People who leave a cat or small dog alone all day want to look in on it, talk with it, reward it and play with it from their phone. They need a two-wheeled pet monitoring robot: a small battery-driven home camera that drives about the flat, carries sound both ways, gives out dry treats on command and throws a dot of light for the pet to chase. It joins the home's Wi-Fi and also records to a microSD card.

It lives indoors on dry hard floors and short carpet, with rug edges and thin door strips in its way. It must work in the dark. Pets will sniff, push, roll and lean on it, so they must not get at the treats or pull off anything they could swallow. The owner fills and cleans the treat store without tools.

This is a cheap product. Between two solutions that both work, the cheaper one wins.

| Need | Target or limit |
|---|---|
| Yearly volume | 30,000 |
| Length x width x height | at most 160 x 140 x 105 mm |
| Mass, ready to run | at most 600 g |
| Speed on the level | at least 0.2 m/s |
| Ramp, dry hard surface | 15 degrees |
| Running time | 8 h at a mean draw of 2.5 W |
| Charging | overnight, from USB-C at 5 V; plug body up to 12.4 x 6.5 mm |
| Picture | shows the floor from 0.35 m ahead or nearer |
| Light dot | 0.4 to 0.6 m ahead, within the picture; eye-safe (class 1 if it is a laser) |
| Treats | dry, 6 to 10 mm; at least four portions of 3 cm³ or more; feeder bears 20 g |
| Paw on top | 50 N without damage |
| Treat store | stays shut against a 10 N pull |

# The design

I start with the ramp, because it sizes the drive. At the 600 g limit, climbing 15 degrees while gaining 1 m/s² takes 0.6 x (9.81 x 0.259 + 1) = 2.1 N. The paw sizes the structure: 50 N is more than eight times the robot's own weight. The day alone sizes the battery: 2.5 W for 8 h is 20 Wh.

**Three points on the floor**

Two wheels need a third support or a balancing control. Balancing keeps the motors working all day just to stand still, and the robot falls over when switched off. Four driven wheels would stand well, but the robot aims its camera by turning on the spot, and then they scrub. With a track of 104 mm, a wheelbase of 80 mm and a friction of 0.5, that costs each wheel 0.02 N m, and I would buy two more motors. So I take two wheels and a 12 mm steel ball, 68.5 mm behind the axle.

The wheels are 70 mm across. At 60 rpm they give π x 0.07 x 1 = 0.22 m/s. On the ramp each needs 2.1 N x 0.035 / 2 = 0.037 N m, plus about 0.008 for the ball dragging in its socket. A 3 V micro metal gearmotor gives 0.045 steadily and 0.17 stalled, and it is a cheap stock part. Two of them lie on the axle line, end to end.

Grip is tighter than torque. I estimate the centre of mass 17 mm behind the axle and 39 mm up. Nose-up on the ramp, the tyres then carry only 58% of the weight, so they need a friction of 0.26 / 0.58 = 0.45, and nearly 0.6 with the ball's drag. That is why the tyres are soft TPE with 180 fine ribs. Backing up the ramp loads the tyres more and needs about 0.3.

A paw over the axle at the lid's edge puts about 40 N on one wheel. If the wheel sat straight on the gearbox shaft, that load would act 13.6 mm out from the gearbox, and its front bush would see 40 x 22.6 / 9 = 100 N. So an 8 mm acetal stub axle, pressed on the shaft, runs in a bearing 10.3 mm long moulded into the lower shell. The bearing reaches into the hub to about 1 mm from the tread's middle. The mean pressure is 40 / (8 x 10.3) = 0.5 MPa; as the load lies just beyond the bearing, its outer edge sees about 2.3 MPa, which is still low. The axle has 0.2 mm of play, so the shaft still takes the first light load.

The belly stands 13 mm over the floor, and two runners on the battery cover lift the tail over a strip before the ball's sloped shoe takes over. The lowest point in front is the treat outlet's lip, 10 mm up and 40 mm ahead of the axle. At the foot of the ramp the slope is 9.5 mm high there, so it clears by less than half a millimetre.

**A treat's way past two motors**

A hopper with a flap is the simplest feeder, but 10 mm treats bridge over an opening less than three or four treats wide. That means 30 to 40 mm, and the motors' inner ends are 29 mm apart. I portion the treats first instead. A PP rotor with six pockets of about 3.7 cm³ turns just over a clear ABS tray above the motors. One pocket stands over the drop hole, which leaves five filled. A geared stepper turns it 60 degrees a portion, and a reflective sensor under the unbroken tray floor checks each step.

Below the hole, a chute in two glued halves passes between the motors and slopes 35 degrees to the chin. Its slope of 0.70 is well above a dry treat's friction on plastic. The ceiling is 13 mm over the tray, so nothing thicker fits in, while the chute passes a 15 mm ball. Pushing 20 g round at a 20 mm radius takes about 0.002 N m of the stepper's 0.034. That leaves barely more than 1 N at the rim, so a wedged treat stalls the rotor instead of being crushed.

Magnets alone would close the lid neatly, but a nose could knock it off. I use two sprung catches on the skirt and let two magnets draw the ends down. Bending a catch's 1.05 mm tab by 0.37 mm takes 2300 x 5.4 x 1.05³ x 0.37 / (4 x 5.4³) = 8.4 N, which its 35 degree barb, at a friction of 0.3, turns into 10.7 N of hold. Two catches and some 3.5 N from the magnets make 25 N straight up. A pull at the nail notch needs only half, 12.5 N, as the lid pivots on its front edge. Tabs of 0.9 mm would let go there at 8.5 N, short of the 10 N asked for. The magnets are shut in under 0.8 mm of deck, where no pet can reach them. A nail notch behind opens the lid. Its 2.2 mm dome should sink about 0.4 x 50 x 65 / (2300 x 2.2²) = 0.1 mm under the paw, against 1 mm between liner and rotor.

**Where it looks**

A tilting camera needs another motor and a lead that flexes. A fixed one with 76 degrees of view from top to bottom, looking 28 degrees up, covers the pet's face and the floor. The lens is 53 mm up and its lower edge of view points 10 degrees down, so the floor appears from 0.29 m. The laser is 61 mm up and points 7 degrees down: its dot lies 0.5 m ahead, about 4 degrees inside the picture. Camera and laser share one PC-ABS bracket, so their angle doesn't depend on the shells. Two white LEDs serve the dark.

The camera module turns 1.3 W into heat in a closed shell. Its board and an aluminium spreader offer some 2200 mm². At 10 W/m²K that means nearly 60 K over the air inside, which I must measure early. Even in a 25 °C room that is over 80 °C, too hot for a cheap camera all day, so the spreader must grow. Halving the rise takes twice the total surface, so over four times the spreader's own 675 mm², folded back beside the chute, as chute and laser leave a flat plate no room; if that doesn't fit either, the camera must also draw less.

**Power and wiring**

Two 8 mm pouch cells in parallel hold 3.7 V x 6 Ah = 22 Wh. They lie flat in the belly, low and behind the axle, with foam above for swelling. A 1 A charger fills them in six hours and a little more. The main board lies on the bay's roof, and a tongue brings card slot, reset button and charge lamps to the tail. USB-C and the switch that cuts all drives sit below them, on a small board of their own. On the main board, only the two wheel motors share a type of plug. No lead crosses a turning joint.

**Making and building it**

At 30,000 a year, injection moulding suits nearly every plastic piece; printing would be too slow and dear. The shells are ABS, 2.5 mm thick, and meet at one seam below the wings, which is also the mould's parting. Both wheel wells and the tail panel need slides in the lower mould. I accept those, as separate arches would add pieces and seams. Acetal goes where things rub. Pads and foam are die-cut, the flap and microphone boot are pressed in silicone, and the spreader is stamped.

The lower shell takes ball, speaker, motors, main and port boards, and chute. The upper shell takes face, bracket, camera and feeder, and stands behind the base while its leads are plugged in. Four screws from below close the body. Wheels, pack and cover follow, then rotor and lid. The rotor lifts out for washing, and the battery comes out after two screws.

**Verdicts**

- Size: met, 140 x 124 x 91 mm.
- Mass: met, 520 g as budgeted.
- Speed: 0.22 m/s at 60 rpm. The limit takes 55 rpm under load, which is to be tested; if the motors fall short, they need faster gearing.
- Ramp: torque met, 0.035 N m a wheel in a steady climb against 0.045; grip to be tested. Axle play and tyre squash eat into the thin clearance at its foot, so the outlet's lip must rise. On a slippery floor it won't climb nose first.
- Running time: missed, as the camera gets too hot to run all day until its spreader grows. The battery alone would do on paper, 8.9 h with a new pack; once ageing takes a tenth, it falls short. The buyer must say how old a pack still has to last 8 h, and pack or draw must follow.
- Charging: the plug fits, as its opening is 13.2 x 7.4 mm. Overnight isn't shown: the linear charger makes about (5 - 3.7) x 1 = 1.3 W of heat above the pack and slows when hot, so its cooling must be worked out.
- Picture: 0.29 m by design, but 1.7 degrees of error in aim or view takes it past 0.35 m; to be measured, and the bracket tilted lower if need be.
- Dot: 0.5 m by design, with a class 1 laser module; its aim is to be tested, as one degree moves the dot by 60 to 80 mm.
- Treats: met, five portions of 3.7 cm³ and 20 g borne; jamming to be tested.
- Paw: missed on the tail, elsewhere to be tested. Ahead of the axle it tips the robot onto the outlet's lip, which then takes nearly all the 50 N of a paw at the lid's front edge; the lip's strength must be worked out. On the tail, with the runners on a strip, it presses the cover against the pack: as a beam between its ears, the cover bends at least 50 x 64³ / (48 x 2300 x 45) = 2.6 mm, and the pack has only 1.8 mm of room above. A squeezed lithium pack can catch fire, so the cover must carry that load to the shell without squeezing the pack; the stiffness has to be worked out and may cost belly clearance.
- Treat store: filled and cleaned without tools, if a fingernail can free the lid. Staying shut isn't shown: 25 N straight up, 12.5 N at the nail notch, but barbs that grip 0.1 mm less leave only about 10 N there, so their tolerance must be worked out. Whether a fingernail manages 12.5 N, and whether the catches last at 2% strain an opening, is to be tested too.
- Short carpet, rug edges, door strips and pieces a pet could pull off: to be tested, the taped hub caps and the port flap first. The ball's shoe, 2.6 mm up, must rise if it drags in the pile.
- Wi-Fi, card recording, sound and night picture: to be tested.
- Cost: not costed.

Some weak spots stay open. There is no bumper, so a collision can make the robot nod. There are no wheel encoders. Only a labyrinth keeps hair out of the bearings; if trials with pets clog it, it needs a seal. The wall under each wheel arch's curl is still nearly 7 mm thick after coring, and may sink a little.

The model that follows still has the small spreader, the thin battery cover and the low outlet lip. None of them can wait: the robot shouldn't go on sale until all three are changed and tested.

design.py (build123d, millimetres) builds the pieces and their assembly, and ends with product, the parts list, where each made piece names the folder of its shop programs. Its other words: bodies: what moves as one, the first standing still; joins: how the copies of a body hold; joints: a tree, each at 0 in the pose drawn; after: joints that move first; holds_by: the pair that keeps a setting, or hand, or load; flexible: thin and springy; rolls: how it runs on the floor; cables: drawn only; order: each copy with the way it comes from, and how far; show: about six seconds of the product at work; comes_out: pulls right out; along: threaded on before the wire is fixed; limbs: a latch, tab or flap that bends as part of its piece; carries: the load of its use; yearly: how many are made in a year; spec: the ratings, loads, sizes and flows of such a product; drives: what moves each axis; tools: tool points with their payload. Part 1 of 3:

FILE: design.py
import functools
import math
from bisect import bisect

from build123d import *


# ---- Stance. The body's pieces are drawn about the middle of the axle, nose to -x. It stands level, so that its chin clears the foot of a 15 degree ramp.
WHEEL_R = 35
WALL = 2.5  # shells and wheels
THIN = 1.5  # inner walls
RIB = 1.2
DRAFT = 0.6
SHUT_OFF = 3.5  # lean of an edge on which steel shuts on steel
FIT = 0.15  # play a side between mouldings
SCREW, PILOT, CLEAR, BOSS = 2, 1.6, 2.3, 4.6  # thread-forming screws for plastics
HEAD_ROOM = 4.4
SLIP = 0.1  # play across a moulded bore on its steel shaft
GATE_ROOM = 0.6  # between a gate and the next piece, for its vestige

# ---- Skin. A plan is (nose x, tail x, half width, egg, fullness).
SEAM_PLAN = (-60, 79, 62, -0.08, -0.02)
FLOOR_PLAN = (-43, 69, 53, -0.12, -0.2)
FLOOR = -22
SIDE_VIEW = [  # x; the heights of the hull's knee, the seam, the wing's crest and the valley beside the dome; the lean of the skirt under the crest
    (-60, -11.5, -10, -7, -1, 3),
    (-52, -6.5, 5.5, 11.5, 21.5, 3),
    (-40, -2, 22, 29.5, 35.5, 4),
    (-24, 0, 35.5, 42.5, 42, 7),
    (-4, -2, 43.5, 50.5, 43.5, 10),
    (18, -6.5, 42, 51.5, 43, 11),
    (42, -10, 28.5, 42.5, 40.5, 11),
    (62, -10.5, 16.5, 29.5, 34.5, 8),
    (79, -10.5, 7, 16, 22, 3),
]
DOME_X, DOME_Z = 20, -24  # the dome's centre
DOME_LONG, DOME_WIDE, DOME_HIGH, DOME_EGG = 72, 67.5, 80, 8.5
LID_RIM = (44, 45.5, 40.5)  # its height in front, at the sides and behind
HULL_LEAN = 1.5
CREST_ROUND, FLOOR_ROUND = 2.6, 1.5
SEAM_GAP, LID_GAP = 0.25, 0.2
LIP_HIGH, LIP_THICK, LIP_PLAY = 1.3, 1, 0.25
DECK, DECK_THICK = 37.5, 2  # floor of the lid's recess
LID_WALL = 2.2
LINER_R, LINER_THICK, LINER_GAP = 26, 1.2, 1  # the flat ceiling over the rotor
STATIONS = 30  # points on half an outline

# ---- Wheels, along the axle
TREAD_IN, TREAD_OUT = 45, 59
TREAD_RIBS, RIB_DEPTH = 180, 0.5
RIM_R, SHOULDER_Y, FLANGE_R, FLANGE_Y = 30, 53.6, 33.6, 56.6  # the tyre's seat
BEAD_R, BEAD_Y = 31.5, 46.5  # the lip that keeps the tyre off the body
LIP_R, LIP_DEPTH, LAND_R = 32.2, 1.2, 31  # a flat land lies between the lip and the dish
TYRE_STRETCH, TYRE_EDGE = 0.9, 0.4  # the bore is drawn free, 3% under the rim, and the tread as fitted
DISH_R, DISH_Y = 15.5, 48.8
HUB_R, HUB_Y = 12, 58
CAP_D, CAP_THICK = 22, 1.2
CUP_D, CUP_Y = 10.4, 55  # room for the wheel's screw, behind the cap
AXLE_D, AXLE_PLAY, AXLE_FLANGE_D, AXLE_FLANGE = 8, 0.2, 9.8, 1.6  # the stub axle
AXLE_FLATS, AXLE_SHOULDER, AXLE_END, AXLE_PRESS = 5, 51.1, 53.5, 0.04
WHEEL_RIBS = 8
WELL_R, WELL_Y, WELL_LEAN, WELL_ROUND = 37, 43, 1, 1.3  # the well at its back wall
ARCH = [  # the angle round the axle, up from the tail; the flare of the well toward its mouth, and the roll of its edge
    (-50, 1.5, 0.6),
    (-30, 1.5, 0.6),
    (-17, 1.5, 0.6),
    (-8, 3.5, 0.9),
    (0, 11.5, 1.6),
    (12, 19.5, 2.2),
    (25, 13, 1.6),
    (40, 7, 0.9),
    (60, 4, 0.6),
    (90, 2.5, 0.6),
    (120, 1.5, 0.6),
    (230, 1.5, 0.6),
]
ARCH_WIDEST = 12
ARCH_POCKET_AT, ARCH_POCKET = (35.2, 46), (6, 7)  # cores out the wall under the arch's curl
BEARING_D, BEARING_Y = 12.8, 50.8

# ---- N20 gearmotor, its cradle and clamp
MOTOR_W, MOTOR_H, MOTOR_GEARS, MOTOR_CAN, MOTOR_TAGS, MOTOR_TAG_X = 12, 10, 9, 15, 3, 4
SHAFT_D, SHAFT_FLAT, SHAFT_L = 3, 2.5, 10
MOTOR_Y = WELL_Y - WALL - AXLE_FLANGE - 0.5  # the gearbox's front
CRADLE_Y, CRADLE_TOP, CRADLE_RIBS = 16, 3, (19, 29.2)
CLAMP_X, CLAMP_Y, CLAMP_THICK, CLAMP_STOP = 8.6, 28, 2.5, 1.8
PAD_Y, PAD_THICK, PAD_SQUEEZE, PAD_SIZE, PAD_CORNER = 22.6, 2, 0.4, (8, 15), 1.5  # 40 Shore A, on the can and the gearbox's rear plate
CLAMP_Z = MOTOR_W / 2 + PAD_THICK - PAD_SQUEEZE

# ---- Face: x to the robot's left, y up the face, z out of it
FACE_AT, FACE_TILT = (-43.9, 0, 18.3), 35
FACE_R, FACE_HIGH, FACE_WALL, FACE_SKIRT, FACE_FLAT = 18.5, 6.2, 1.8, 1.35, 0.4
FACE_BALL = (FACE_R**2 + FACE_HIGH**2) / (2 * FACE_HIGH)
LEDGE_R, LEDGE_TOP, LEDGE_Z, GASKET_THICK = 16.8, -2, -3.4, 1  # the face's seat in the shell
KEY_W, KEY_R, LASER_NOTCH = 3, 18.2, 6  # notches in that ledge
LENS_Y, LENS_RING, LENS_GLASS, LENS_HOLE = -3.9, 8.6, 6.4, 9
LENS_FLUSH, LENS_SUNK, LENS_DOME = 0.2, 0.5, 0.7  # the ring under the face's surface, the glass under the ring, and the glass's rise
LASER_Y, BEZEL_D, LASER_WINDOW_D, WINDOW_THICK, WINDOW_FLAT, LASER_HOLE = 6.3, 6.4, 4.8, 1, 0.3, 4
LASER_RELIEF, BEAM_ROOM = (2.3, 4.4), 1.1  # the way for the beam through the face's wall, and its height over the beam's middle
LAMP_AT, LAMP_D, LAMP_HIGH, LAMP_WELL, LAMP_GUIDE = (6.6, 6.2), 4.8, 6.5, 5.8, 1.4
SENSOR_AT, SENSOR_HOLE, SENSOR_D, SENSOR_HIGH = (7.8, 0.8), 1.8, 3, 5
MIC_AT, MIC_HOLE, MIC_D, MIC_HIGH, BOOT_D, BOOT_SEAT = (8.6, -3.9), 1, 4, 1.5, 4.4, 1.5
FACE_SCREW, FACE_PILOT = (13, 2.5), 1.7
FACE_BOARD_R, FACE_BOARD_THICK, FACE_BOARD_HOLE, FACE_BOARD_HOLE_Y, FACE_BOARD_NOTCH = 16.3, 1, 11.5, -2.8, 7
FACE_LEAD, MIC_LEAD, FACE_LEAD_PITCH = (-8.8, -5.6), (7.2, -8.2), 1.27
LENS_LEAN = math.degrees(math.asin(-LENS_Y / FACE_BALL))  # the lens stands square in the dome, below its middle
CAMERA_TILT, LASER_TILT = FACE_TILT - LENS_LEAN, -7  # 76 degrees of view from top to bottom show the floor from 0.3 m on, and the dot at 0.5 m
GLASS_SEAT, LENS_SHOULDER, LENS_HEAD, LENS_NECK, LENS_THREAD, LENS_HOLDER = -2, -3.8, 10.5, -8.5, 8, 11
SEAL_SEAT, SEAL_SIZE, SEAL_THICK = -2.4, (12, 9), 2
CAMERA_Y, CAMERA_Z, CAMERA_SIZE, CAMERA_SCREW, CAMERA_PLUG = 2, -15.5, (48, 16, 1.2), (15.5, -1), (20.5, 2, 4.5)  # a strip between chute and laser
CAMERA_MIC = (15.5, 6)  # its microphone socket
CHIP_SIZE, TAPE_THICK, SPREADER_SIZE, SPREADER_Y, SPREADER_CORNER = (10, 10, 1.2), 0.5, (25, 13.5, 1), 3.8, 2
BRACKET_R, BRACKET_HOLE_R, BRACKET_THICK = 20, 13, 2
LASER_D, LASER_BORE, LASER_L, LASER_BACK, LASER_DROP = 6, 6.2, 10, 9.6, 0.5  # LASER_BACK: behind the face's surface
LASER_GRIP, LASER_SEAT_Y, LASER_PASS = -17, (11.5, 25), (16.2, 20.8)  # its seat in the bracket

# ---- Feeder. It takes treats of 6 to 10 mm; nothing over 13 mm fits under the lid, and the way out passes a 15 mm ball.
FEED_X, POCKETS = 19.3, 6
ROTOR_R, ROTOR_CONE_R, ROTOR_HIGH, ROTOR_HUB = 29, 10, 11.5, 8
TRAY_Z, ROTOR_GAP, COLLAR_HIGH = 33, 0.5, 2  # TRAY_Z: top of its floor
DRIP_R = ROTOR_R + ROTOR_GAP + RIB  # the deck's drip lip, which stands inside the tray's rim
TRAY_R = DRIP_R + FIT + RIB
TRAY_SCREW, TRAY_SIZE, TRAY_CORNER = (26.5, 32), (66, 70.6), 7.5
LINER_Z = TRAY_Z + ROTOR_GAP + ROTOR_HIGH + LINER_GAP
STEPPER_Z, STEPPER_CAN, STEPPER_HIGH, STEPPER_OFFSET, STEPPER_PITCH = 26.5, 28, 19, 8, 35
STEPPER_EAR, STEPPER_SHAFT, STEPPER_FLATS, STEPPER_SHAFT_L, STEPPER_FLATS_L = 0.8, 5, 3, 10, 6
STEPPER_SCREW, STEPPER_PILOT, STEPPER_BOSS, STEPPER_SPIGOT, STEPPER_COVER = 2.6, 2, 5.6, 9, (14.6, 17, 16.5)
WASHER_D, WASHER_BORE, WASHER_THICK = 6, 2.7, 0.5
INDEX_AT, INDEX_SIZE, INDEX_PANE = (0, 7.5), (3.4, 2.7, 1.5), 1  # under the rotor's closed middle, where no treat passes
CHUTE_X, CHUTE_NECK, CHUTE_WIDE, CHUTE_CLEAR, CHUTE_WALL, CHUTE_ROUND, CHUTE_BEND = -0.5, 19, 20, 18, 1.4, 3.8, 6
FUNNEL_WIDE, FUNNEL_Z = 24, 25
CHUTE_SLOPE, CHUTE_PLAY = 35, 0.3  # CHUTE_PLAY: under the tray
CHUTE_END, CHUTE_SHORT = (-41.8, -23), 3.2  # where the line of its floor meets the outlet, and how far inside the chin its roof ends
CHUTE_FOOT_X, CHUTE_FOOT_W = 8.2, 11
CHUTE_PINS, CHUTE_PIN = [(-6, -0.9), (-17, 19.3)], 1.8
MOUTH_AT, MOUTH_FRONT, MOUTH_SLANT, MOUTH_BOW = (-41.2, 0, -24.3), -55.5, 38, 34  # the outlet follows the chin
MAGNET_D, MAGNET_HIGH, MAGNET_R, MAGNET_SKIN = 6, 3, 35.3, 0.8  # shut in under the deck
STRIKE_R, STRIKE_HEAD, STRIKE_L = 34.5, (6, 0.8), 4  # the two steel screws in the lid that they pull on
STRIKE_PILOTS = (4.5, 6.8)  # behind and in front, each as deep as the lid's wall allows
NOTCH_X, NOTCH_W, NOTCH_DEPTH = 59, 14, 0.8
CATCH_TURN, CATCH_W, CATCH_THICK, CATCH_SLIT, CATCH_ROOT = 96, 5, 1.05, 1.2, 44  # a sprung tab on each side of the lid's skirt, where it is widest; a nail frees both with about 12.5 N
BARB, BARB_LAND, BARB_LEAD, BARB_BACK = 0.5, 0.2, 30, 35  # its barb, and the angles at which that goes in and comes out

# ---- Battery, speaker, boards and tail
CELL_W, CELL_L, CELL_T, CELL_END = 50, 63, 8, 3  # 805060 pouch, 60 long; CELL_END: its protection board, folded against the end
BAY_X, BAY_SIZE, BAY_TOP = 32.2, (51.2, 64.2), -2  # 0.6 all round the pack
COVER_THICK, COVER_SCREW, COVER_EAR, COVER_EAR_HIGH = 2.2, (25, 36.2), (26, 6.4), 3.6
SKID_Y, SKID_SLOPE, SKID_LOW = 3.5, 20, 4  # two runners lift the tail over a sill; SKID_LOW: their end over the floor
FOAM_X, FOAM_SIZE, FOAM_CORNER = 19.1, (8, 50, 2.5), 2
HATCH_AT, HATCH_SIZE = (35, 5), (24, 52)  # in the bay's roof: the pack's plug is reached through it, and its lead lies in it
PACK_PINS = (3, -17)  # its socket, under the main board
PACK_SOCKET_HIGH, PACK_SOCKET_BACK, PACK_SOCKET_TAIL = 6.1, 2.2, 4.5  # JST S3B-XH-A
SPEAKER_X, SPEAKER_D, SPEAKER_HIGH, SPEAKER_TAGS, SPEAKER_SEAT, GRILLE_HOLE = -9.6, 28, 5, 8.9, 1, 2.4
MAIN_X, MAIN_Z, MAIN_SIZE, MAIN_SCREW = 38, 4, (52, 58, 1.2), (18.5, 25.5)
TONGUE_END, TONGUE_YS = 74.4, (-13.8, 14)  # the main board reaches the tail with card socket, reset button and charge lamps under it
PORT_X, PORT_Z, PORT_SIZE, PORT_SCREW, PORT_CORNER = 69.6, -6.5, (10, 42, 1.2), (-1.8, 18), (4, 9)
PORT_LEAD = (-1.2, -13.9)
USB_Y, USB_SIZE, USB_FRONT, USB_ROOM = -4.5, (8.94, 3.26, 6.8), 75.6, (13.2, 7.4)  # USB-C socket and the room for its plug
SWITCH_Y, SWITCH_FRONT, SWITCH_SIZE, SWITCH_TRAVEL, LEVER_SIZE = 10.5, 73.9, (8.6, 4.5, 4.4), 2, (2, 1.5, 5)
CARD_SLOT, CARD_Z = (12.6, 3.2), MAIN_Z - 1  # microSD, 11 x 1, and room for a nail
RESET_Y, CHARGE_LAMP_Y, PINHOLE = 7.5, 12, 1.8
PANEL_X, PANEL_SIZE, PANEL_Z, GUARD_X = 77.8, (33, 14), -1.7, 80  # the panel lies sunk in a guard that takes a knock
TETHER_Y, TETHER_D, TETHER_L, FLAP_THICK, FLAP_TAB = -13.4, 2, 4.2, 1, (2.2, 7)
BALL_D, BALL_X, BALL_SCREW_Y, BALL_PLAY = 12, 68.5, 11, 0.15
SHOE_EDGE, SHOE_LOW, SHOE_TIP_R = 1.6, 3.4, 5.8  # the ring slopes from its edge down to the ball
BALL_Z = BALL_D / 2 - WHEEL_R
PEDESTAL_SIZE, PEDESTAL_Z = (18.4, 31.2), BALL_Z + BALL_D / 2 + THIN
SHELL_SCREWS = [(x, side * y) for x, y in ((-20, 27), (48, 42)) for side in (-1, 1)]
SHELL_SPLIT, SHELL_SEAT, SHELL_GUIDE = 20, 2, 4  # where the bosses meet, the wall under the screw's head, and the cup that leads the upper boss in
ANTENNA_AT, ANTENNA_SIZE = (17, 38, 33), (30, 9, 0.4)  # on a fin of the upper shell
BOARD_HOLE, BOARD_CORNER, WIRE_PITCH = 2.2, 2, 2
JST = {"XH": (2.5, 4.9, 5.75, 7, 9.8), "PH": (2, 3.9, 4.5, 6, 8), "ZH": (1.5, 3, 3.5, 4.5, 5.6)}  # pitch, ends, width, height, mated height
SOCKETS = {  # series, ways, place on the main board and turn; only the two wheel motors share a kind of plug
    "port": ("PH", 3, (22.4, -17.4), 90),
    "stepper": ("XH", 5, (21.8, 13.5), 90),
    "left motor": ("ZH", 2, (-23, -18), 90),
    "right motor": ("ZH", 2, (-23, 18), 90),
    "laser": ("PH", 2, (0, 25.5), 0),
    "speaker": ("XH", 2, (8.3, -25.6), 0),
    "index": ("ZH", 3, (12, 25.5), 0),
    "face": ("ZH", 5, (-9.5, 25.5), 0),
    "camera": ("ZH", 11, (-6, -25.5), 0),
}

STANCE = Location((0, 0, WHEEL_R))
UP = (Align.CENTER, Align.CENTER, Align.MIN)
DOWN = (Align.CENTER, Align.CENTER, Align.MAX)
X, Y, Z = Vector(1, 0, 0), Vector(0, 1, 0), Vector(0, 0, 1)


def slope(degrees):
    return math.tan(math.radians(degrees))


def looking(origin, tilt):
    """A frame in the body whose z looks ahead and up by tilt."""
    return Plane(origin, x_dir=-Y, z_dir=(-X).rotate(Axis.Y, tilt))


def cap_z(x, y, depth=0.0):
    """Height of the face's surface over its rim."""
    return FACE_HIGH - FACE_BALL + math.sqrt((FACE_BALL - depth) ** 2 - x * x - y * y)


FACE = looking(FACE_AT, FACE_TILT)
CAMERA = looking(FACE.from_local_coords((0, LENS_Y, cap_z(0, LENS_Y))), CAMERA_TILT)
LASER = looking(FACE.from_local_coords((0, LASER_Y - LASER_DROP, cap_z(0, LASER_Y))), LASER_TILT).offset(-LASER_BACK)
BEZEL = Plane((0, LASER_Y, cap_z(0, LASER_Y) - 0.6), x_dir=X, z_dir=(0, LASER_Y, cap_z(0, LASER_Y) + FACE_BALL - FACE_HIGH))


def seen_from(frame, other):
    """The other frame, in the coordinates of the first."""
    return Plane(frame.location.inverse() * other.location)


# ---- Sculpted surfaces: each is lofted through outlines that run round the body, t = 0 at the nose, pi at the tail


def fair(knots, values):
    """A natural spline through the values, as a function."""
    steps, bend = [b - a for a, b in zip(knots, knots[1:])], [0.0] * len(knots)
    rise = [(b - a) / h for a, b, h in zip(values, values[1:], steps)]
    for _ in range(40):
        for i in range(1, len(steps)):
            bend[i] = (6 * (rise[i] - rise[i - 1]) - steps[i - 1] * bend[i - 1] - steps[i] * bend[i + 1]) / (2 * (steps[i - 1] + steps[i]))

    def height(x):
        i = min(max(bisect(knots, x) - 1, 0), len(steps) - 1)
        s = (x - knots[i]) / steps[i]
        return values[i] * (1 - s) + values[i + 1] * s - steps[i] ** 2 * s * (1 - s) * (bend[i] * (2 - s) + bend[i + 1] * (1 + s)) / 6

    return height


knee_z, seam_z, crest_z, valley_z, skirt_lean = (fair([row[0] for row in SIDE_VIEW], [row[k] for row in SIDE_VIEW]) for k in range(1, 6))
arch_flare, arch_roll = (fair([row[0] for row in ARCH], [row[k] for row in ARCH]) for k in (1, 2))


def egg(plan, t, z=0.0):
    nose, tail, half, skew, full = plan
    c = math.cos(t)
    return Vector((nose + tail) / 2 - (tail - nose) / 2 * c, half * math.sin(t) * (1 + skew * c + full * c * c), z)


def along(line, t):
    return (line(t + 1e-4) - line(t - 1e-4)).normalized()


def outward(line, t):
    return Z.cross(along(line, t)).normalized()


def level(point, z):
    return Vector(point.X, point.Y, z)


def seam(t):
    point = egg(SEAM_PLAN, t)
    return level(point, seam_z(point.X))


def crest(t):
    point = seam(t)
    return level(point, crest_z(point.X)) - outward(seam, t) * (crest_z(point.X) - point.Z) * slope(skirt_lean(point.X))


def dome(t, spread, depth=0.0):
    """A point of the dome, or depth under it; spread is 0 at the top and 1 at the equator."""
    q = spread * math.cos(t)
    return Vector(DOME_X - (DOME_LONG - depth) * q - DOME_EGG * q * q, (DOME_WIDE - depth) * spread * math.sin(t), DOME_Z + (DOME_HIGH - depth) * math.sqrt(1 - spread**2))


def spread_at(z):
    return math.sqrt(1 - ((z - DOME_Z) / DOME_HIGH) ** 2)


def rim_spread(t):
    front, side, back = LID_RIM
    return spread_at(side + (front - back) / 2 * math.cos(t) + ((front + back) / 2 - side) * math.cos(t) ** 2)


def rim(t):
    return dome(t, rim_spread(t))


def softly(a, b):
    """A little less than the lesser of two lengths, with no kink where they cross."""
    return (a**-3 + b**-3) ** (-1 / 3)


def blend(a, corner, b):
    """The curve from a to b that rounds a corner."""
    return [a * (1 - s) ** 2 + corner * 2 * s * (1 - s) + b * s * s for s in (k / 6 for k in range(7))]


def toward(a, b, length):
    return a + (b - a).normalized() * length


def joined(*runs):
    """Points and curves in a row, with straight runs between them."""
    runs, out = [run if isinstance(run, list) else [run] for run in runs], []
    for run, after in zip(runs, [*runs[1:], None]):
        out += [run] * (len(run) > 1) + ([[run[-1], after[0]]] if after and (after[0] - run[-1]).length > 1e-6 else [])
    return out


def half_ring(points):
    ends = [Y * way * (8 * a.Y - b.Y) / 6 for way, a, b in ((1, points[1], points[2]), (-1, points[-2], points[-3]))]
    return Edge.make_spline(points, ends, parameters=list(range(len(points))), scale=False)


def bands(profile):
    """The faces that a profile sweeps on its way round the body, and its first and last outline."""
    profiles, faces = [profile(math.pi * k / STATIONS) for k in range(STATIONS + 1)], []
    for runs in zip(*profiles):
        rings = [Wire([half_ring(list(points))]) for points in zip(*runs)]
        faces += Shell.make_loft(rings, ruled=len(rings) == 2).faces()
    ends = [half_ring([runs[k][k] for runs in profiles]) for k in (0, -1)]
    return faces + [face.mirror(Plane.XZ) for face in faces], [Wire([edge, edge.mirror(Plane.XZ)]) for edge in ends]


def sculpted(profile):
    """The solid of a profile that starts and ends on level outlines."""
    faces, ends = bands(profile)
    return Solid(Shell(faces + [Face(end) for end in ends]))


def wing(t):
    """Dome, valley and wing at t: the spread where the valley begins, and the corner that it rounds."""
    spread = spread_at(valley_z(seam(t).X))
    leg = softly(5, 0.55 * (dome(t, spread) - rim(t)).length)
    start = spread - leg * math.sqrt(1 - spread**2) / DOME_LONG
    return start, dome(t, start) + along(lambda s: dome(t, s), start) * leg


def under_wing(t, depth):
    """Depth under the skin: the spread of the valley, and the corner under the crest."""
    start, valley = wing(t)
    down, fall, out = (valley - dome(t, start)).normalized(), (crest(t) - valley).normalized(), outward(seam, t)
    spread = spread_at(valley_z(seam(t).X))
    spread += depth * (fall - down).length / (fall + down).length * math.sqrt(1 - spread**2) / DOME_LONG
    normal = fall.cross(along(crest, t)).normalized()
    normal *= math.copysign(1, normal.Z)
    return spread, crest(t) - out * depth + Z * depth * (normal.dot(out) - 1) / normal.Z


def upper_profile(t):
    out, edge, ridge, top = outward(seam, t), seam(t) + Z * SEAM_GAP, crest(t), rim(t)
    start, valley = wing(t)
    foot = level(top, DECK) - outward(rim, t) * (top.Z - DECK) * slope(DRAFT)
    flank = [dome(t, rim_spread(t) + (start - rim_spread(t)) * k / 6) for k in range(7)]
    span, skirt = (ridge - valley).length, (ridge - edge).length
    hollow = blend(flank[-1], valley, toward(valley, ridge, softly(3 + (valley - flank[-1]).length, 0.4 * span)))
    round_crest = blend(toward(ridge, valley, softly(CREST_ROUND, 0.4 * span)), ridge, toward(ridge, edge, softly(CREST_ROUND, 0.8 * skirt)))
    step = edge - out * (WALL - LIP_THICK - LIP_PLAY)
    spread, corner = under_wing(t, WALL)
    begin = (rim_spread(t) * DOME_WIDE + THIN) / (DOME_WIDE - WALL)
    ceiling = [dome(t, spread + (begin - spread) * k / 6, WALL) for k in range(7)]
    under = level(ceiling[-1], DECK - DECK_THICK) - outward(rim, t) * (ceiling[-1].Z - DECK + DECK_THICK) * slope(1)
    return joined(foot, flank, hollow, round_crest, edge, step, step + Z * LIP_HIGH - out * 0.03, edge - out * WALL + Z * LIP_HIGH, corner, ceiling, under)


@functools.cache
def roof():
    """All that lies under the middle of the upper shell's wall."""

    def profile(t):
        spread, corner = under_wing(t, WALL / 2)
        return joined([dome(t, 0.3 + (spread - 0.3) * k / 6, WALL / 2) for k in range(7)], corner, level(corner, FLOOR))

    return sculpted(profile)


def hull(t, depth):
    """The lower shell's side, or depth inside it: the floor's edge, the round knee, and the seam."""
    out, top, sole = outward(seam, t), seam(t), egg(FLOOR_PLAN, t, FLOOR)
    knee = level(top, knee_z(top.X)) - out * (top.Z - knee_z(top.X)) * slope(HULL_LEAN)
    rise = math.atan2(knee.Z - FLOOR, (knee - sole).dot(out))
    knee += Z * depth * math.tan(math.pi / 4 - rise / 2) * 0.7 - out * depth
    sole += Z * depth - outward(lambda s: egg(FLOOR_PLAN, s), t) * depth * math.tan(rise / 2)
    top += Z * LIP_HIGH * bool(depth) - out * depth
    share = 0.15 + 0.7 / (1 + math.exp((seam(t).X - 12) / 11))  # a full bowl in front, a crease behind
    return sole, blend(knee + (sole - knee) * share, knee, knee + (top - knee) * share), top


def beam(x, z, depth):
    """Half the hull's width at a point of the side view, or that of the room depth inside it."""
    low, high = 0, math.pi
    for _ in range(14):
        sole, bowl, top = hull(t := (low + high) / 2, depth)
        line = [sole, *bowl, top]
        k = min(max(bisect([point.Z for point in line], z), 1), len(line) - 1)
        point = line[k - 1] + (line[k] - line[k - 1]) * max((z - line[k - 1].Z) / (line[k].Z - line[k - 1].Z), 0)
        low, high = (t, high) if point.X < x else (low, t)
    return point.Y


def lower_profile(t):
    (sole, bowl, top), (floor, inside, lip) = hull(t, 0), hull(t, WALL)
    leg, out = softly(FLOOR_ROUND, 0.7 * (bowl[0] - sole).length), outward(seam, t)
    edge = blend(sole - outward(lambda s: egg(FLOOR_PLAN, s), t) * FLOOR_ROUND, sole, toward(sole, bowl[0], leg))
    return joined(edge, bowl, top, top - out * (WALL - LIP_THICK - 0.03), lip + out * LIP_THICK, lip, inside[::-1], floor)


@functools.cache
def tub():
    """All that lies inside a surface 0.7 of the way in through the lower shell's wall."""

    def profile(t):
        sole, bowl, top = hull(t, 0.7 * WALL)
        return joined(sole, bowl, top, level(top, DOME_HIGH))

    return sculpted(profile)


def cupola(depth):
    """The dome about the lid, or depth under it."""
    sections = []
    for q in (k / 20 for k in range(13, -16, -2)):
        across = math.sqrt(1 - q * q)
        plane = Plane((dome(0, q, depth).X, 0, DOME_Z), x_dir=-Z, z_dir=X)
        sections.append(Wire([Edge.make_ellipse((DOME_HIGH - depth) * across, (DOME_WIDE - depth) * across, plane)]))
    return Solid.make_loft(sections)


def lid_outline(inset, low):
    """The lid's side, or inset inside it, from low to above the dome."""
    return sculpted(lambda t: joined(*(level(rim(t), z) - outward(rim, t) * (inset + (z - DECK) * slope(DRAFT)) for z in (low, DOME_HIGH + DOME_Z + 2))))


# ---- Features that many pieces share


def post(d, tip, root, at=(0, 0), draft=DRAFT):
    """A round boss, or the pin that cores a hole: d across at its tip, and wider toward its root."""
    way = math.copysign(1, root - tip)
    plane = Plane((*at, tip), x_dir=(0.6, 0.8, 0), z_dir=Z * way)
    if not draft:
        return Solid.make_cylinder(d / 2, abs(root - tip), plane)
    return Solid.make_cone(d / 2, d / 2 + abs(root - tip) * slope(draft), abs(root - tip), plane)


def block(size, tip, root, at=(0, 0), corner=0.0, draft=DRAFT):
    """A rib, pad or pocket: size at its tip, and wider toward its root."""
    with BuildPart() as solid:
        for z, grow in ((tip, 0), (root, abs(root - tip) * slope(draft))):
            with BuildSketch(Plane.XY.offset(z)), Locations(at):
                if corner:
                    RectangleRounded(size[0] + 2 * grow, size[1] + 2 * grow, corner + grow)
                else:
                    Rectangle(size[0] + 2 * grow, size[1] + 2 * grow)
        loft(ruled=True)
    return solid.part.solid()


def pilot(mouth, floor, at, d=PILOT, draft=0):
    """The hole for a thread-forming screw, with its lead-in."""
    way = math.copysign(1, floor - mouth)
    return [post(d, floor, mouth, at, draft), post(d, mouth + way * 0.3, mouth - way * 0.05, at, 40)]


def four(x, y, centre=0.0):
    return [(centre + a * x, b * y) for a in (-1, 1) for b in (-1, 1)]


def pair(x, y):
    return [(x, y), (-x, y)]


def sides(x, y):
    return [(x, -y), (x, y)]


def axle(side):
    """A frame on the axle whose z points out through that side's wheel."""
    return Plane((0, 0, 0), x_dir=Z, z_dir=Y * side)


TAIL = Plane((0, 0, 0), x_dir=Y, z_dir=X)  # looks out of the tail
PORT_TOP = PORT_Z + PORT_SIZE[2]
USB_Z, SWITCH_Z = PORT_TOP + USB_SIZE[1] / 2, PORT_TOP + SWITCH_SIZE[2] / 2


CATCH = rim(math.radians(CATCH_TURN))
BARB_Z = DECK + BARB / slope(BARB_LEAD)


def both_sides(solid):
    return [solid, solid.mirror(Plane.XZ)]


# ---- Shells


def catch_window():
    """The right barb snaps into this, at the foot of the lid's recess. Its inner side leans, for the steel that shuts on it."""
    top = BARB_Z + BARB_LAND + BARB / slope(BARB_BACK) - 0.1
    window = block((CATCH_W + 1, 4), top, DECK - DECK_THICK - 0.5, (CATCH.X, CATCH.Y + 0.5), draft=SHUT_OFF)
    return window.split(Plane((0, CATCH.Y - LID_GAP, top), z_dir=Y.rotate(Axis.X, -SHUT_OFF)), keep=Keep.TOP)


def make_upper_shell():
    under, fin_x, fin_y = DECK - DECK_THICK, ANTENNA_AT[0], ANTENNA_AT[1] - RIB / 2
    with BuildPart() as shell:
        add(sculpted(upper_profile))
        # Bosses for the screws from below and for the tray, the antenna's fin, and a pad behind the lid's nail notch
        hung = [post(BOSS, SHELL_SPLIT, DOME_HIGH, at) for at in SHELL_SCREWS] + [post(BOSS, TRAY_Z, DOME_HIGH, at) for at in four(*TRAY_SCREW, FEED_X)]
        hung += [block((ANTENNA_SIZE[0] + 2, RIB), ANTENNA_AT[2] - ANTENNA_SIZE[1] / 2 - 0.5, DOME_HIGH, (fin_x, fin_y))]
        hung += [block((12, NOTCH_W + 4), under - 1, DECK - 0.5, (NOTCH_X + 4, 0), 2, 2)]
        add([solid & roof() for solid in hung])
        add([hole for at in SHELL_SCREWS for hole in pilot(SHELL_SPLIT, SHELL_SPLIT + 7.5, at)], mode=Mode.SUBTRACT)
        add([hole for at in four(*TRAY_SCREW, FEED_X) for hole in pilot(TRAY_Z, TRAY_Z + 5.1, at)], mode=Mode.SUBTRACT)
        add(block((12, NOTCH_W), DECK - NOTCH_DEPTH, DECK + 10, (NOTCH_X + 6, 0), 2, 8), mode=Mode.SUBTRACT)
        add(both_sides(catch_window()), mode=Mode.SUBTRACT)
        # Deck: its opening drains over a drip lip into the tray; the magnets' pockets open inward, under an unbroken skin
        add(post(2 * DRIP_R, TRAY_Z, DECK - 1, (FEED_X, 0)))
        add([post(2 * (ROTOR_R + ROTOR_GAP), TRAY_Z, DECK + 1, (FEED_X, 0)), post(2 * (ROTOR_R + ROTOR_GAP), DECK - 0.6, DECK + 0.1, (FEED_X, 0), 40)], mode=Mode.SUBTRACT)
        add([post(MAGNET_D + 0.2, DECK - MAGNET_SKIN, TRAY_Z, (FEED_X + x, 0), 0) for x, _ in pair(MAGNET_R, 0)], mode=Mode.SUBTRACT)
        # The face's seat: a ledge with a flat back for the bracket, notched for its key and for the laser
        add(FACE * post(2 * BRACKET_R + 1, LEDGE_Z, 0, draft=60) & roof())
        add([FACE * post(2 * (FACE_R + 0.1), LEDGE_TOP, FACE_HIGH, draft=3), FACE * post(2 * LEDGE_R - 0.2, LEDGE_Z - 1, 0, draft=5)], mode=Mode.SUBTRACT)
        add([FACE * block((wide, 4), LEDGE_Z - 0.2, LEDGE_TOP + 0.2, (0, way * (KEY_R - 2)), 0.5, 2) for way, wide in ((-1, KEY_W + 2 * FIT), (1, LASER_NOTCH))], mode=Mode.SUBTRACT)
    return shell.part


def well_profile(angle, grow):
    """From the back wall out through the hull. The well curls round the tyre and rolls into the skin; the wall round it falls straight from its widest place and coves into the room."""
    turn = min(max(angle, WELL_LEAN), 180 - WELL_LEAN) if grow else angle
    out, flare = X.rotate(Axis.Y, -turn), slope(arch_flare(max(angle, ARCH_WIDEST) if grow else angle))
    base = out * WELL_R + out.cross(Y) * WELL_R * math.radians(angle - turn)

    def side(y, more=0.0):
        return base + out * (grow + (y - WELL_Y) * flare + more) + Y * y

    def back(point):
        return Vector(point.X, WELL_Y - grow + point.Z * slope(WELL_LEAN), point.Z)

    def skin(point):
        return WELL_Y + 1 / softly(1 / max(beam(point.X, point.Z, grow) - WELL_Y, 1), 1 / 5)  # where the hull is narrow, the edge lies clear of it

    corner, leg = back(side(WELL_Y - grow)), WELL_ROUND + grow
    edge, roll = skin(side(skin(side(TREAD_OUT)))), WALL if grow else arch_roll(angle)
    lip = side(edge, roll)
    lip += Y * (skin(lip) + 0.3 - lip.Y)
    return joined(blend(back(corner - out * leg), corner, side(corner.Y + leg)), blend(side(edge - roll), side(edge), lip), lip + out + Y * (SEAM_PLAN[2] + 20 - lip.Y))


@functools.cache
def well(grow):
    """The right wheel's well, open below, or the wall round it."""

    def ring(points):
        return Wire([Edge.make_spline(list(points), parameters=list(range(len(points)))), Edge.make_line(points[-1], points[0])])

    profiles, faces = [well_profile(angle, grow) for angle in range(ARCH[0][0], ARCH[-1][0] + 1, 7)], []
    for runs in zip(*profiles):
        rings = [ring(points) for points in zip(*runs)]
        faces += Shell.make_loft(rings, ruled=len(rings) == 2).faces()
    return Solid(Shell(faces + [Face(ring([runs[k][k] for runs in profiles])) for k in (0, -1)]))


def arch_pocket():
    """Under the right arch's curl, open below."""
    slant = X.rotate(Axis.Y, 26)
    pocket = Location(ARCH_POCKET_AT, -arch_flare(ARCH_WIDEST)) * block(ARCH_POCKET, FLOOR / 3, FLOOR - 1, corner=1, draft=1)
    return pocket.split(Plane(slant * (WELL_R + THIN + 0.6), z_dir=slant), keep=Keep.TOP)


def floor_cove():
    """Rounds the corner between the floor and the wall behind the right wheel."""
    corner = Vector(0, WELL_Y - WALL + (FLOOR + WALL) * slope(WELL_LEAN), FLOOR + WALL)
    with BuildPart() as cove:
        with BuildSketch(Plane.YZ.offset(-WELL_R / 2)), Locations((corner.Y, corner.Z)):
            Rectangle(2 * WELL_ROUND, 2 * WELL_ROUND)
            with Locations((-WELL_ROUND - 0.05, WELL_ROUND + 0.05)):
                Circle(WELL_ROUND + 0.1, mode=Mode.SUBTRACT)
        extrude(amount=1.5 * WELL_R - WELL_ROUND)
    return cove.part.solid()


def well_wall(depth, side=-1):
    """The wall behind a wheel, or depth inside it; its normal points out."""
    return Plane((0, side * (WELL_Y - depth), 0), x_dir=X, z_dir=(0, side, -slope(WELL_LEAN)))


def round_spout(solid, near, radius, count):
    """Rounds so many edges of a duct's side at +y: those nearest to a point of the side view."""
    side = solid.faces().sort_by(Axis.Y)[-1]
    return solid.fillet(radius, side.edges().sort_by_distance((near[0], side.center().Y, near[1]))[:count])


def throat(grow):
    """The outlet in the chin, whose floor is the chute's bed, or the lip round it."""
    front, top = MOUTH_FRONT - grow, FLOOR + 12
    tip, back = (front + 0.2, chute_floor(front + 0.2, CHUTE_WALL + 0.02 + grow)), -22
    with BuildPart() as half:
        with BuildSketch(Plane.XZ):
            Polygon(tip, (back, chute_floor(back, CHUTE_WALL + 0.02 + grow)), (back, top + 2), (front - 0.15, top + 2), align=None)
        extrude(amount=-CHUTE_WIDE)
        split(bisect_by=Plane((0, CHUTE_WIDE / 2 + CHUTE_WALL + FIT + grow, FLOOR), z_dir=(0, 1, -slope(1))), keep=Keep.BOTTOM)
    solid = round_spout(half.part.solid(), tip, CHUTE_ROUND + CHUTE_WALL + grow, 2)
    return solid + solid.mirror(Plane.XZ)


def mouth():
    """All that lies behind the outlet's bowed rim."""
    along = (-X).rotate(Axis.Y, MOUTH_SLANT)
    return Solid.make_cylinder(MOUTH_BOW, 300, Plane(Vector(MOUTH_AT) + Z.rotate(Axis.Y, MOUTH_SLANT) * MOUTH_BOW - along * 150, x_dir=Z.rotate(Axis.Y, MOUTH_SLANT), z_dir=along))


def before_chute():
    """All that lies beyond the chute's lower end: floor and sides line the outlet to its rim, and the roof stops short inside the chin."""
    lining = mouth().split(Plane((MOUTH_FRONT + CHUTE_ROUND + 0.5, 0, 0), z_dir=X))
    return Solid.make_box(45, 30, 45, Plane((MOUTH_FRONT - 20, -15, FLOOR - 28))) - Pos(Z.rotate(Axis.Y, MOUTH_SLANT) * CHUTE_SHORT) * mouth() - lining


CHUTE_WAY = X.rotate(Axis.Y, -CHUTE_SLOPE)
GRILLE = [(SPEAKER_X + r * math.cos(2 * math.pi * k / n), r * math.sin(2 * math.pi * k / n)) for r, n in ((0, 1), (4.6, 6), (9.2, 12)) for k in range(n)]
BALL_SCREWS = sides(BALL_X, BALL_SCREW_Y)
PORT_SCREWS = sides(PORT_X + PORT_SCREW[0], PORT_SCREW[1])
CLAMP_SCREWS = four(CLAMP_X, CLAMP_Y)


def chute_floor(x, depth=0.0):
    """Height of the chute's floor at x, or depth under it."""
    return CHUTE_END[1] + (x - CHUTE_END[0]) * slope(CHUTE_SLOPE) - depth / CHUTE_WAY.X


def make_lower_shell():
    inside, low = FLOOR + WALL, FLOOR + 0.5
    with BuildPart() as shell:
        add(sculpted(lower_profile))
        # Wheel wells, and all else that grows from the sloping sides
        grown = [*both_sides(well(WALL)), *both_sides(floor_cove()), block([v + 2 * THIN for v in BAY_SIZE], BAY_TOP + THIN, low, (BAY_X, 0), 2.5)]
        grown += [post(HEAD_ROOM + 2 * THIN, SHELL_SPLIT + SHELL_GUIDE, low, at) for at in SHELL_SCREWS]
        grown += [post(BOSS, PORT_Z, low, at) for at in PORT_SCREWS]
        grown += [block((8.5, RIB), PORT_Z - 0.5, low, (x - 5.2, y)) for x, y in PORT_SCREWS]  # these take the plug's push to the bay
        for solid in grown:
            add(solid & tub())
        # Tail pedestal and the outlet's lip hang under the hull
        add(block(PEDESTAL_SIZE, BALL_Z, knee_z(BALL_X) + 1, (BALL_X, 0), 9, 1) - tub())
        add(block([v - 2 * RIB for v in PEDESTAL_SIZE], PEDESTAL_Z, BALL_Z - 2, (BALL_X, 0), 9 - RIB), mode=Mode.SUBTRACT)
        add((throat(RIB) & mouth()) - tub())
        add(block([v - 2 * WALL for v in PEDESTAL_SIZE], PEDESTAL_Z + WALL, PORT_Z, (BALL_X, 0), 9 - WALL, 1), mode=Mode.SUBTRACT)
        add([post(BOSS, PEDESTAL_Z + 7.5, PEDESTAL_Z + 1, at) for at in BALL_SCREWS])
        add([*both_sides(well(0)), *both_sides(arch_pocket()), throat(0)], mode=Mode.SUBTRACT)
        # Motor cradles, with the clamps' bosses and the axles' bearings
        for side in (-1, 1):
            span, middle = WELL_Y - 1.5 - CRADLE_Y, side * (WELL_Y - 1.5 + CRADLE_Y) / 2
            add([block((THIN, span), CRADLE_TOP, low, (x, middle)) for x, _ in pair(MOTOR_H / 2 + FIT + THIN / 2, 0)])
            add([block((MOTOR_H + 2, RIB), -MOTOR_W / 2, low, (0, side * y)) for y in CRADLE_RIBS])
            add(axle(side) * post(BEARING_D, BEARING_Y, WELL_Y - 1, draft=1))
            add(axle(side) * post(AXLE_D + AXLE_PLAY, BEARING_Y + 1, WELL_Y - WALL - 1, draft=0), mode=Mode.SUBTRACT)
        add([post(BOSS, CLAMP_Z, low if x < 0 else BAY_TOP + 0.5, (x, y)) for x, y in CLAMP_SCREWS])
        # Battery bay, open below, with the cover's bosses; the main board and the chute's foot stand on its roof
        for at in sides(*COVER_SCREW):
            add(block((COVER_EAR[0] + 2 * THIN + 0.4, COVER_EAR[1] + 3), FLOOR + COVER_EAR_HIGH + THIN, low, (at[0], at[1] * 1.02)))
            add(block((BOSS, COVER_EAR[1] + 3), FLOOR + COVER_EAR_HIGH + 6.5, low, (at[0], at[1] * 1.02)))
        add([post(BOSS, MAIN_Z, BAY_TOP + 0.5, at) for at in four(*MAIN_SCREW, MAIN_X)])
        foot = [v + 2 * FIT for v in (RIB + 0.1, CHUTE_FOOT_W)]
        add(block([v + 2 * RIB + 0.3 for v in foot], BAY_TOP + THIN + 2.5, BAY_TOP + 0.5, (CHUTE_FOOT_X, 0), 1))
        add(block(foot, BAY_TOP + THIN, BAY_TOP + THIN + 3, (CHUTE_FOOT_X, 0), draft=8), mode=Mode.SUBTRACT)
        # Speaker seat, and the bay itself
        add(post(SPEAKER_D + 2 * (FIT + RIB), inside + SPEAKER_SEAT + 1.5, low, (SPEAKER_X, 0), 1))
        add([post(SPEAKER_D + 2 * FIT, inside + SPEAKER_SEAT, inside + 3, (SPEAKER_X, 0), 1), post(SPEAKER_D - 4, inside, inside + 2, (SPEAKER_X, 0), 1)], mode=Mode.SUBTRACT)
        add(block(BAY_SIZE, BAY_TOP, FLOOR - 2, (BAY_X, 0), 1), mode=Mode.SUBTRACT)
        add([cover_ear(side, FIT, FLOOR - 1) for side in (-1, 1)], mode=Mode.SUBTRACT)
        add(block(HATCH_SIZE, BAY_TOP - 0.1, BAY_TOP + 2, HATCH_AT, 1.5, 1), mode=Mode.SUBTRACT)
        add([post(GRILLE_HOLE, inside + 0.5, FLOOR - 1, at, 1) for at in GRILLE], mode=Mode.SUBTRACT)
        # Tail panel, sunk in its guard
        add(TAIL * block([v + 2 * RIB for v in PANEL_SIZE], GUARD_X, GUARD_X - 6, (0, PANEL_Z), 3 + RIB, 1) - tub())
        add(TAIL * block(PANEL_SIZE, PANEL_X, GUARD_X + 1, (0, PANEL_Z), 3, 2), mode=Mode.SUBTRACT)
        add([TAIL * hole for hole in tail_holes()], mode=Mode.SUBTRACT)
        # Screw wells and pilots
        add([post(HEAD_ROOM, SHELL_SPLIT - SHELL_SEAT, FLOOR - 1, at) for at in SHELL_SCREWS], mode=Mode.SUBTRACT)
        add([post(BOSS + 2 * FIT, SHELL_SPLIT, SHELL_SPLIT + SHELL_GUIDE + 1, at, 6) for at in SHELL_SCREWS], mode=Mode.SUBTRACT)
        add([post(CLEAR, SHELL_SPLIT + 1, SHELL_SPLIT - SHELL_SEAT, at, 0) for at in SHELL_SCREWS], mode=Mode.SUBTRACT)
        pilots = [(CLAMP_Z, BAY_TOP + 1.5, at) for at in CLAMP_SCREWS] + [(MAIN_Z, BAY_TOP + 0.6, at) for at in four(*MAIN_SCREW, MAIN_X)]
        pilots += [(PORT_Z, PORT_Z - 7, at) for at in PORT_SCREWS] + [(PEDESTAL_Z, PEDESTAL_Z + 6.4, at) for at in BALL_SCREWS]
        pilots += [(FLOOR + COVER_EAR_HIGH, FLOOR + COVER_EAR_HIGH + 5.4, at) for at in sides(*COVER_SCREW)]
        add([hole for hole_at in pilots for hole in pilot(*hole_at)], mode=Mode.SUBTRACT)
    return shell.part


def tail_holes():
    """Room for a USB-C plug, slots for the memory card and the switch, and holes for the flap's tether, the reset button and the charge lamps."""
    inner, outer = PANEL_X - 4.5, PANEL_X + 1
    return [block(USB_ROOM, inner, outer, (USB_Y, USB_Z), 2.5),
            block(CARD_SLOT, inner, outer, (USB_Y, CARD_Z), 1),
            block((LEVER_SIZE[0] + SWITCH_TRAVEL + 1, LEVER_SIZE[1] + 1), inner, outer, (SWITCH_Y, SWITCH_Z), 0.5),
            post(TETHER_D, inner, outer, (TETHER_Y, USB_Z), 0),
            *(post(PINHOLE, inner, outer, (y, CARD_Z + 0.3), 0) for y in (RESET_Y, CHARGE_LAMP_Y))]


def nail_relief():
    """A nail gets under the lid's skirt here."""
    return block((4, NOTCH_W - 4), DECK + NOTCH_DEPTH, DECK - 1, (NOTCH_X, 0), draft=10)


def catch_slits():
    """They free the right tab from the lid's skirt."""
    return [block((CATCH_SLIT, 3), CATCH_ROOT, DECK - 1, (CATCH.X + x, CATCH.Y - 0.9), draft=SHUT_OFF) for x, _ in pair((CATCH_W + CATCH_SLIT) / 2 + 0.4, 0)]


def barb():
    face, top = CATCH.Y - LID_GAP, BARB_Z + BARB_LAND + BARB / slope(BARB_BACK)
    with BuildPart() as solid:
        with BuildSketch(Plane.YZ.offset(CATCH.X)):
            Polygon((face - 0.5, DECK), (face, DECK), (face + BARB, BARB_Z), (face + BARB - 0.01, BARB_Z + BARB_LAND), (face - 0.1, top + 0.1 / slope(BARB_BACK)), (face - 0.5, top), align=None)
        extrude(amount=CATCH_W / 2 - 0.2, both=True)
    return solid.part.solid()


def make_lid():
    strikes, seat = [(FEED_X + x, 0) for x, _ in pair(STRIKE_R, 0)], DECK + 0.1 + STRIKE_HEAD[1]
    with BuildPart() as lid:
        add(lid_outline(LID_GAP, DECK))
        add(cupola(0), mode=Mode.INTERSECT)
        # Inside: bosses for the two strike screws, and the ring to which the liner is welded
        ring = post(2 * LINER_R - 0.4, LINER_Z + LINER_THICK, DOME_HIGH, (FEED_X, 0)) - post(2 * (LINER_R - RIB) - 1, DOME_HIGH, LINER_Z, (FEED_X, 0))
        add((lid_outline(LID_GAP + THIN, DECK - 1) & cupola(LID_WALL)).cut(ring, *(post(BOSS - 0.2, seat, DOME_HIGH, at) for at in strikes)), mode=Mode.SUBTRACT)
        add([hole for at, deep in zip(strikes, STRIKE_PILOTS) for hole in pilot(seat, seat + deep, at)], mode=Mode.SUBTRACT)
        add(nail_relief(), mode=Mode.SUBTRACT)
        # Catches: a thinned tab between two slits, with a barb at its foot
        behind = block((CATCH_W + 2 * CATCH_SLIT, 1), CATCH_ROOT - 0.1, DECK - 1, (CATCH.X, CATCH.Y - LID_GAP - CATCH_THICK - 0.6))
        add([cut for solid in (*catch_slits(), behind) for cut in both_sides(solid)], mode=Mode.SUBTRACT)
        add(both_sides(barb()))
    return lid.part


def make_lid_liner():
    """About the rotor's axis. It roofs the pockets, so that no treat leaves its own."""
    top, spigot = LINER_Z + LINER_THICK, 2 * (LINER_R - RIB - FIT) - 0.4
    with BuildPart() as liner:
        add(post(2 * LINER_R, LINER_Z, top, draft=2))
        chamfer(liner.edges().group_by(Axis.Z)[0], 0.4)
        add(post(spigot, top + 0.7, top, draft=3) - post(spigot - 2, top, top + 1, draft=3))
    return liner.part


def cover_ear(side, grow, low):
    y0, y1 = BAY_SIZE[1] / 2 + 0.1 - 12 * grow, COVER_SCREW[1] + COVER_EAR[1] / 2 + grow
    return block((COVER_EAR[0] + 2 * grow, y1 - y0), FLOOR + COVER_EAR_HIGH, low, (COVER_SCREW[0], side * (y0 + y1) / 2), 1.5, 1)

def make_battery_cover():
    """The plate runs on under both ears at its full thickness."""
    end, low = BAY_X + BAY_SIZE[0] / 2 - 0.1, SKID_LOW - WHEEL_R
    with BuildPart() as cover:
        add(block(BAY_SIZE, FLOOR + COVER_THICK, FLOOR, (BAY_X, 0), 1, 1))
        add(block((COVER_EAR[0], 2 * COVER_SCREW[1]), FLOOR + COVER_THICK, FLOOR, (COVER_SCREW[0], 0), draft=1))
        add([cover_ear(side, 0, FLOOR) for side in (-1, 1)])
        add(block((2 * GATE_ROOM, BAY_SIZE[1] + 2), FLOOR, FLOOR + COVER_THICK, (BAY_X - BAY_SIZE[0] / 2, 0), draft=1), mode=Mode.SUBTRACT)  # the front edge stands back, for the gate and a nail
        # Runners of the skid
        run = (FLOOR - low) / slope(SKID_SLOPE)
        ramp = Plane((end - 0.1, 0, low), z_dir=Z.rotate(Axis.Y, SKID_SLOPE))
        add([block((run + 2, THIN), low, FLOOR + 0.5, (end - run / 2 - 1.1, y)).split(ramp, keep=Keep.TOP) for _, y in sides(0, SKID_Y)])
        add([post(HEAD_ROOM, FLOOR + COVER_EAR_HIGH - THIN, FLOOR, at, 1) for at in sides(*COVER_SCREW)], mode=Mode.SUBTRACT)
        add([post(CLEAR, FLOOR + COVER_EAR_HIGH, FLOOR, at, 0) for at in sides(*COVER_SCREW)], mode=Mode.SUBTRACT)
    return cover.part


def make_port_flap():
    """In the tail's frame: a leaf over USB-C socket and card slot that hinges at its tether, with a plug, and a raised tab for the nail."""
    root, tip, top = TETHER_Y - 2.6, USB_Y + USB_ROOM[0] / 2 + 0.8, PANEL_X + FLAP_THICK
    with BuildPart() as flap:
        add(block((tip - root, PANEL_SIZE[1] - 0.6), top, PANEL_X, ((tip + root) / 2, PANEL_Z), 2.8, 3))
        with BuildSketch(Plane.XZ.offset(-PANEL_Z)):
            Polygon((tip - 1.5, PANEL_X + 0.3), (tip - 0.3, PANEL_X + 0.3), (tip + FLAP_TAB[0], top + 0.1), (tip + FLAP_TAB[0], top + FLAP_THICK), (tip + 1, top + FLAP_THICK), (tip - 1.5, top - 0.1), align=None)
        extrude(amount=FLAP_TAB[1] / 2, both=True)
        add(block([v + 0.4 for v in USB_ROOM], PANEL_X - 1.5, PANEL_X, (USB_Y, USB_Z), 2.5, 2))
        add(block([v - 2.4 for v in USB_ROOM], PANEL_X, PANEL_X - 1.5, (USB_Y, USB_Z), 1.4, 2), mode=Mode.SUBTRACT)
        add(post(TETHER_D, PANEL_X - TETHER_L, PANEL_X, (TETHER_Y, USB_Z), 0))
        add(post(TETHER_D - 0.6, PANEL_X - TETHER_L - 2, PANEL_X - TETHER_L, (TETHER_Y, USB_Z), 20))  # barb
    return flap.part


# ---- Wheels: z runs out along the axle


def make_wheel():
    lip, rim_in, hub_in, ceiling = TREAD_OUT - LIP_DEPTH, RIM_R - WALL, HUB_R - WALL + 0.2, HUB_Y - CAP_THICK - 2
    nave = CUP_D / 2 + RIB
    with BuildPart() as wheel:
        with BuildSketch(Plane.XZ) as section:
            with BuildLine():
                Polyline((DISH_R, DISH_Y), (HUB_R + 0.3, DISH_Y - 0.9), (HUB_R, HUB_Y), (CAP_D / 2 + 0.1, HUB_Y), (CAP_D / 2 + 0.05, HUB_Y - CAP_THICK), (CUP_D / 2 + 0.05, HUB_Y - CAP_THICK), (CUP_D / 2, CUP_Y),
                         (CLEAR / 2, CUP_Y), (CLEAR / 2, AXLE_SHOULDER + 0.1), (nave - 0.7, AXLE_SHOULDER + 0.1), (nave - 0.6, AXLE_END), (nave, ceiling),
                         (hub_in, ceiling), (hub_in + 0.15, DISH_Y - 1), (hub_in + 1.8, DISH_Y - WALL - 0.4), (DISH_R + 0.6, DISH_Y - WALL - 0.1), (rim_in - 0.1, lip - WALL - 2.2),
                         (rim_in, TREAD_IN), (BEAD_R - 0.6, TREAD_IN), (BEAD_R, TREAD_IN + 0.8), (BEAD_R, BEAD_Y - 0.1), (RIM_R, BEAD_Y), (RIM_R, SHOULDER_Y), (FLANGE_R, FLANGE_Y),
                         (FLANGE_R - 0.05, TREAD_OUT), (LIP_R + 0.1, TREAD_OUT), (LIP_R, lip), (LAND_R, lip))
                RadiusArc((LAND_R, lip), (DISH_R, DISH_Y), 110)
            make_face()
            for corner, radius in (((HUB_R + 0.3, DISH_Y - 0.9), 2), ((HUB_R, HUB_Y), 0.5), ((hub_in, ceiling), 0.8), ((nave, ceiling), 0.6), ((rim_in - 0.1, lip - WALL - 2.2), WALL / 2), ((LAND_R, lip), 1), ((LIP_R + 0.1, TREAD_OUT), 0.3)):
                fillet(section.vertices().sort_by_distance((*corner, 0))[0], radius)
        revolve(axis=Axis.Z)
        # Ribs between dish and rim
        with BuildPart(mode=Mode.PRIVATE) as behind:
            with BuildSketch(Plane.XZ):
                Polygon((HUB_R, TREAD_IN), (RIM_R - 1, TREAD_IN), (RIM_R - 1, lip - 3), (DISH_R, DISH_Y - 1), (HUB_R, DISH_Y - 1), align=None)
            revolve(axis=Axis.Z)
        spoke = block((RIM_R - HUB_R, RIB), TREAD_IN + 0.5, lip, ((RIM_R + HUB_R) / 2 + 1, 0)) & behind.part
        with PolarLocations(0, WHEEL_RIBS, 180 / WHEEL_RIBS):
            add(spoke)
        # Socket for the axle's two flats; the screw draws its floor against the axle's end
        with BuildSketch(Plane.XY.offset(AXLE_END)):
            Circle((AXLE_D + SLIP) / 2)
            Rectangle(AXLE_FLATS + SLIP / 2, AXLE_D + 1, mode=Mode.INTERSECT)
        extrude(amount=AXLE_SHOULDER - AXLE_END, mode=Mode.SUBTRACT)
    return wheel.part


def make_tyre():
    pitch, root = 360 / TREAD_RIBS, WHEEL_R - RIB_DEPTH
    tooth = ((root, -0.38), (WHEEL_R, -0.22), (WHEEL_R, 0.22), (root, 0.38))
    with BuildPart() as tyre:
        with BuildSketch(Plane.XY.offset(TREAD_IN)):
            Polygon(*[Vector(r, 0).rotate(Axis.Z, (k + share) * pitch) for k in range(TREAD_RIBS) for r, share in tooth], align=None)
        extrude(amount=TREAD_OUT - TREAD_IN - TYRE_EDGE)
        add(post(2 * (root - TYRE_EDGE), TREAD_OUT, TREAD_OUT - TYRE_EDGE, draft=40))
        with BuildSketch(Plane.XZ):
            Polygon((0, TREAD_IN), (BEAD_R + 0.1, TREAD_IN), (BEAD_R + 0.05, BEAD_Y), (RIM_R - TYRE_STRETCH - 0.1, BEAD_Y), (RIM_R - TYRE_STRETCH, SHOULDER_Y), (RIM_R, SHOULDER_Y),
                    (FLANGE_R + 0.05, FLANGE_Y), (FLANGE_R + 0.1, TREAD_OUT), (0, TREAD_OUT), align=None)
        revolve(axis=Axis.Z, mode=Mode.SUBTRACT)
    return tyre.part


def make_hub_cap():
    with BuildPart() as cap:
        add(post(CAP_D - 2 * FIT, HUB_Y, HUB_Y - CAP_THICK, draft=2))
        chamfer(cap.edges().group_by(Axis.Z)[-1], 0.3)
        add(post(CUP_D - 0.1, CUP_Y + GATE_ROOM, HUB_Y - CAP_THICK))
        chamfer(cap.edges().group_by(Axis.Z)[0], 0.3)
        add(post(CUP_D - 3.4, HUB_Y - CAP_THICK, CUP_Y + GATE_ROOM), mode=Mode.SUBTRACT)
    return cap.part


def make_wheel_axle():
    """It runs in the shell's long bearing, which so takes the wheel's load; its flange, shut in between wall and gearbox, takes a pull on the wheel."""
    flange, bore, shaft_end = MOTOR_Y + 0.3, SHAFT_D - AXLE_PRESS, MOTOR_Y + SHAFT_L + 0.1
    with BuildPart() as stub:
        add(post(AXLE_D, AXLE_END, flange, draft=0))
        chamfer(stub.edges().group_by(Axis.Z)[-1], 0.3)
        add(post(AXLE_FLANGE_D, flange + AXLE_FLANGE, flange, draft=1))
        with Locations((0, AXLE_FLANGE_D / 2 - GATE_ROOM, flange)):
            Box(AXLE_D, 1, AXLE_FLANGE, align=(Align.CENTER, Align.MIN, Align.MIN), mode=Mode.SUBTRACT)  # the gate's vestige lies sunk on this flat
        with Locations(*[(x, 0, AXLE_SHOULDER) for x, _ in pair(AXLE_FLATS / 2 + 1, 0)]):
            Box(2, AXLE_D, AXLE_END - AXLE_SHOULDER, align=UP, mode=Mode.SUBTRACT)
        # D bore, a light press on the N20's shaft, behind a recess for the gearbox's boss
        with BuildSketch(Plane.XY.offset(flange)):
            Circle(bore / 2)
            with Locations((0, SHAFT_FLAT - (SHAFT_D + AXLE_PRESS) / 2)):
                Rectangle(SHAFT_D, SHAFT_D, align=(Align.CENTER, Align.MIN), mode=Mode.SUBTRACT)
        extrude(amount=shaft_end - flange, mode=Mode.SUBTRACT)
        add([post(4.4, MOTOR_Y + 1.1, flange, draft=5), post(bore - 0.9, MOTOR_Y + 1.6, MOTOR_Y + 1, draft=55)], mode=Mode.SUBTRACT)
        add(pilot(AXLE_END, shaft_end - 0.5, (0, 0)), mode=Mode.SUBTRACT)
    return stub.part
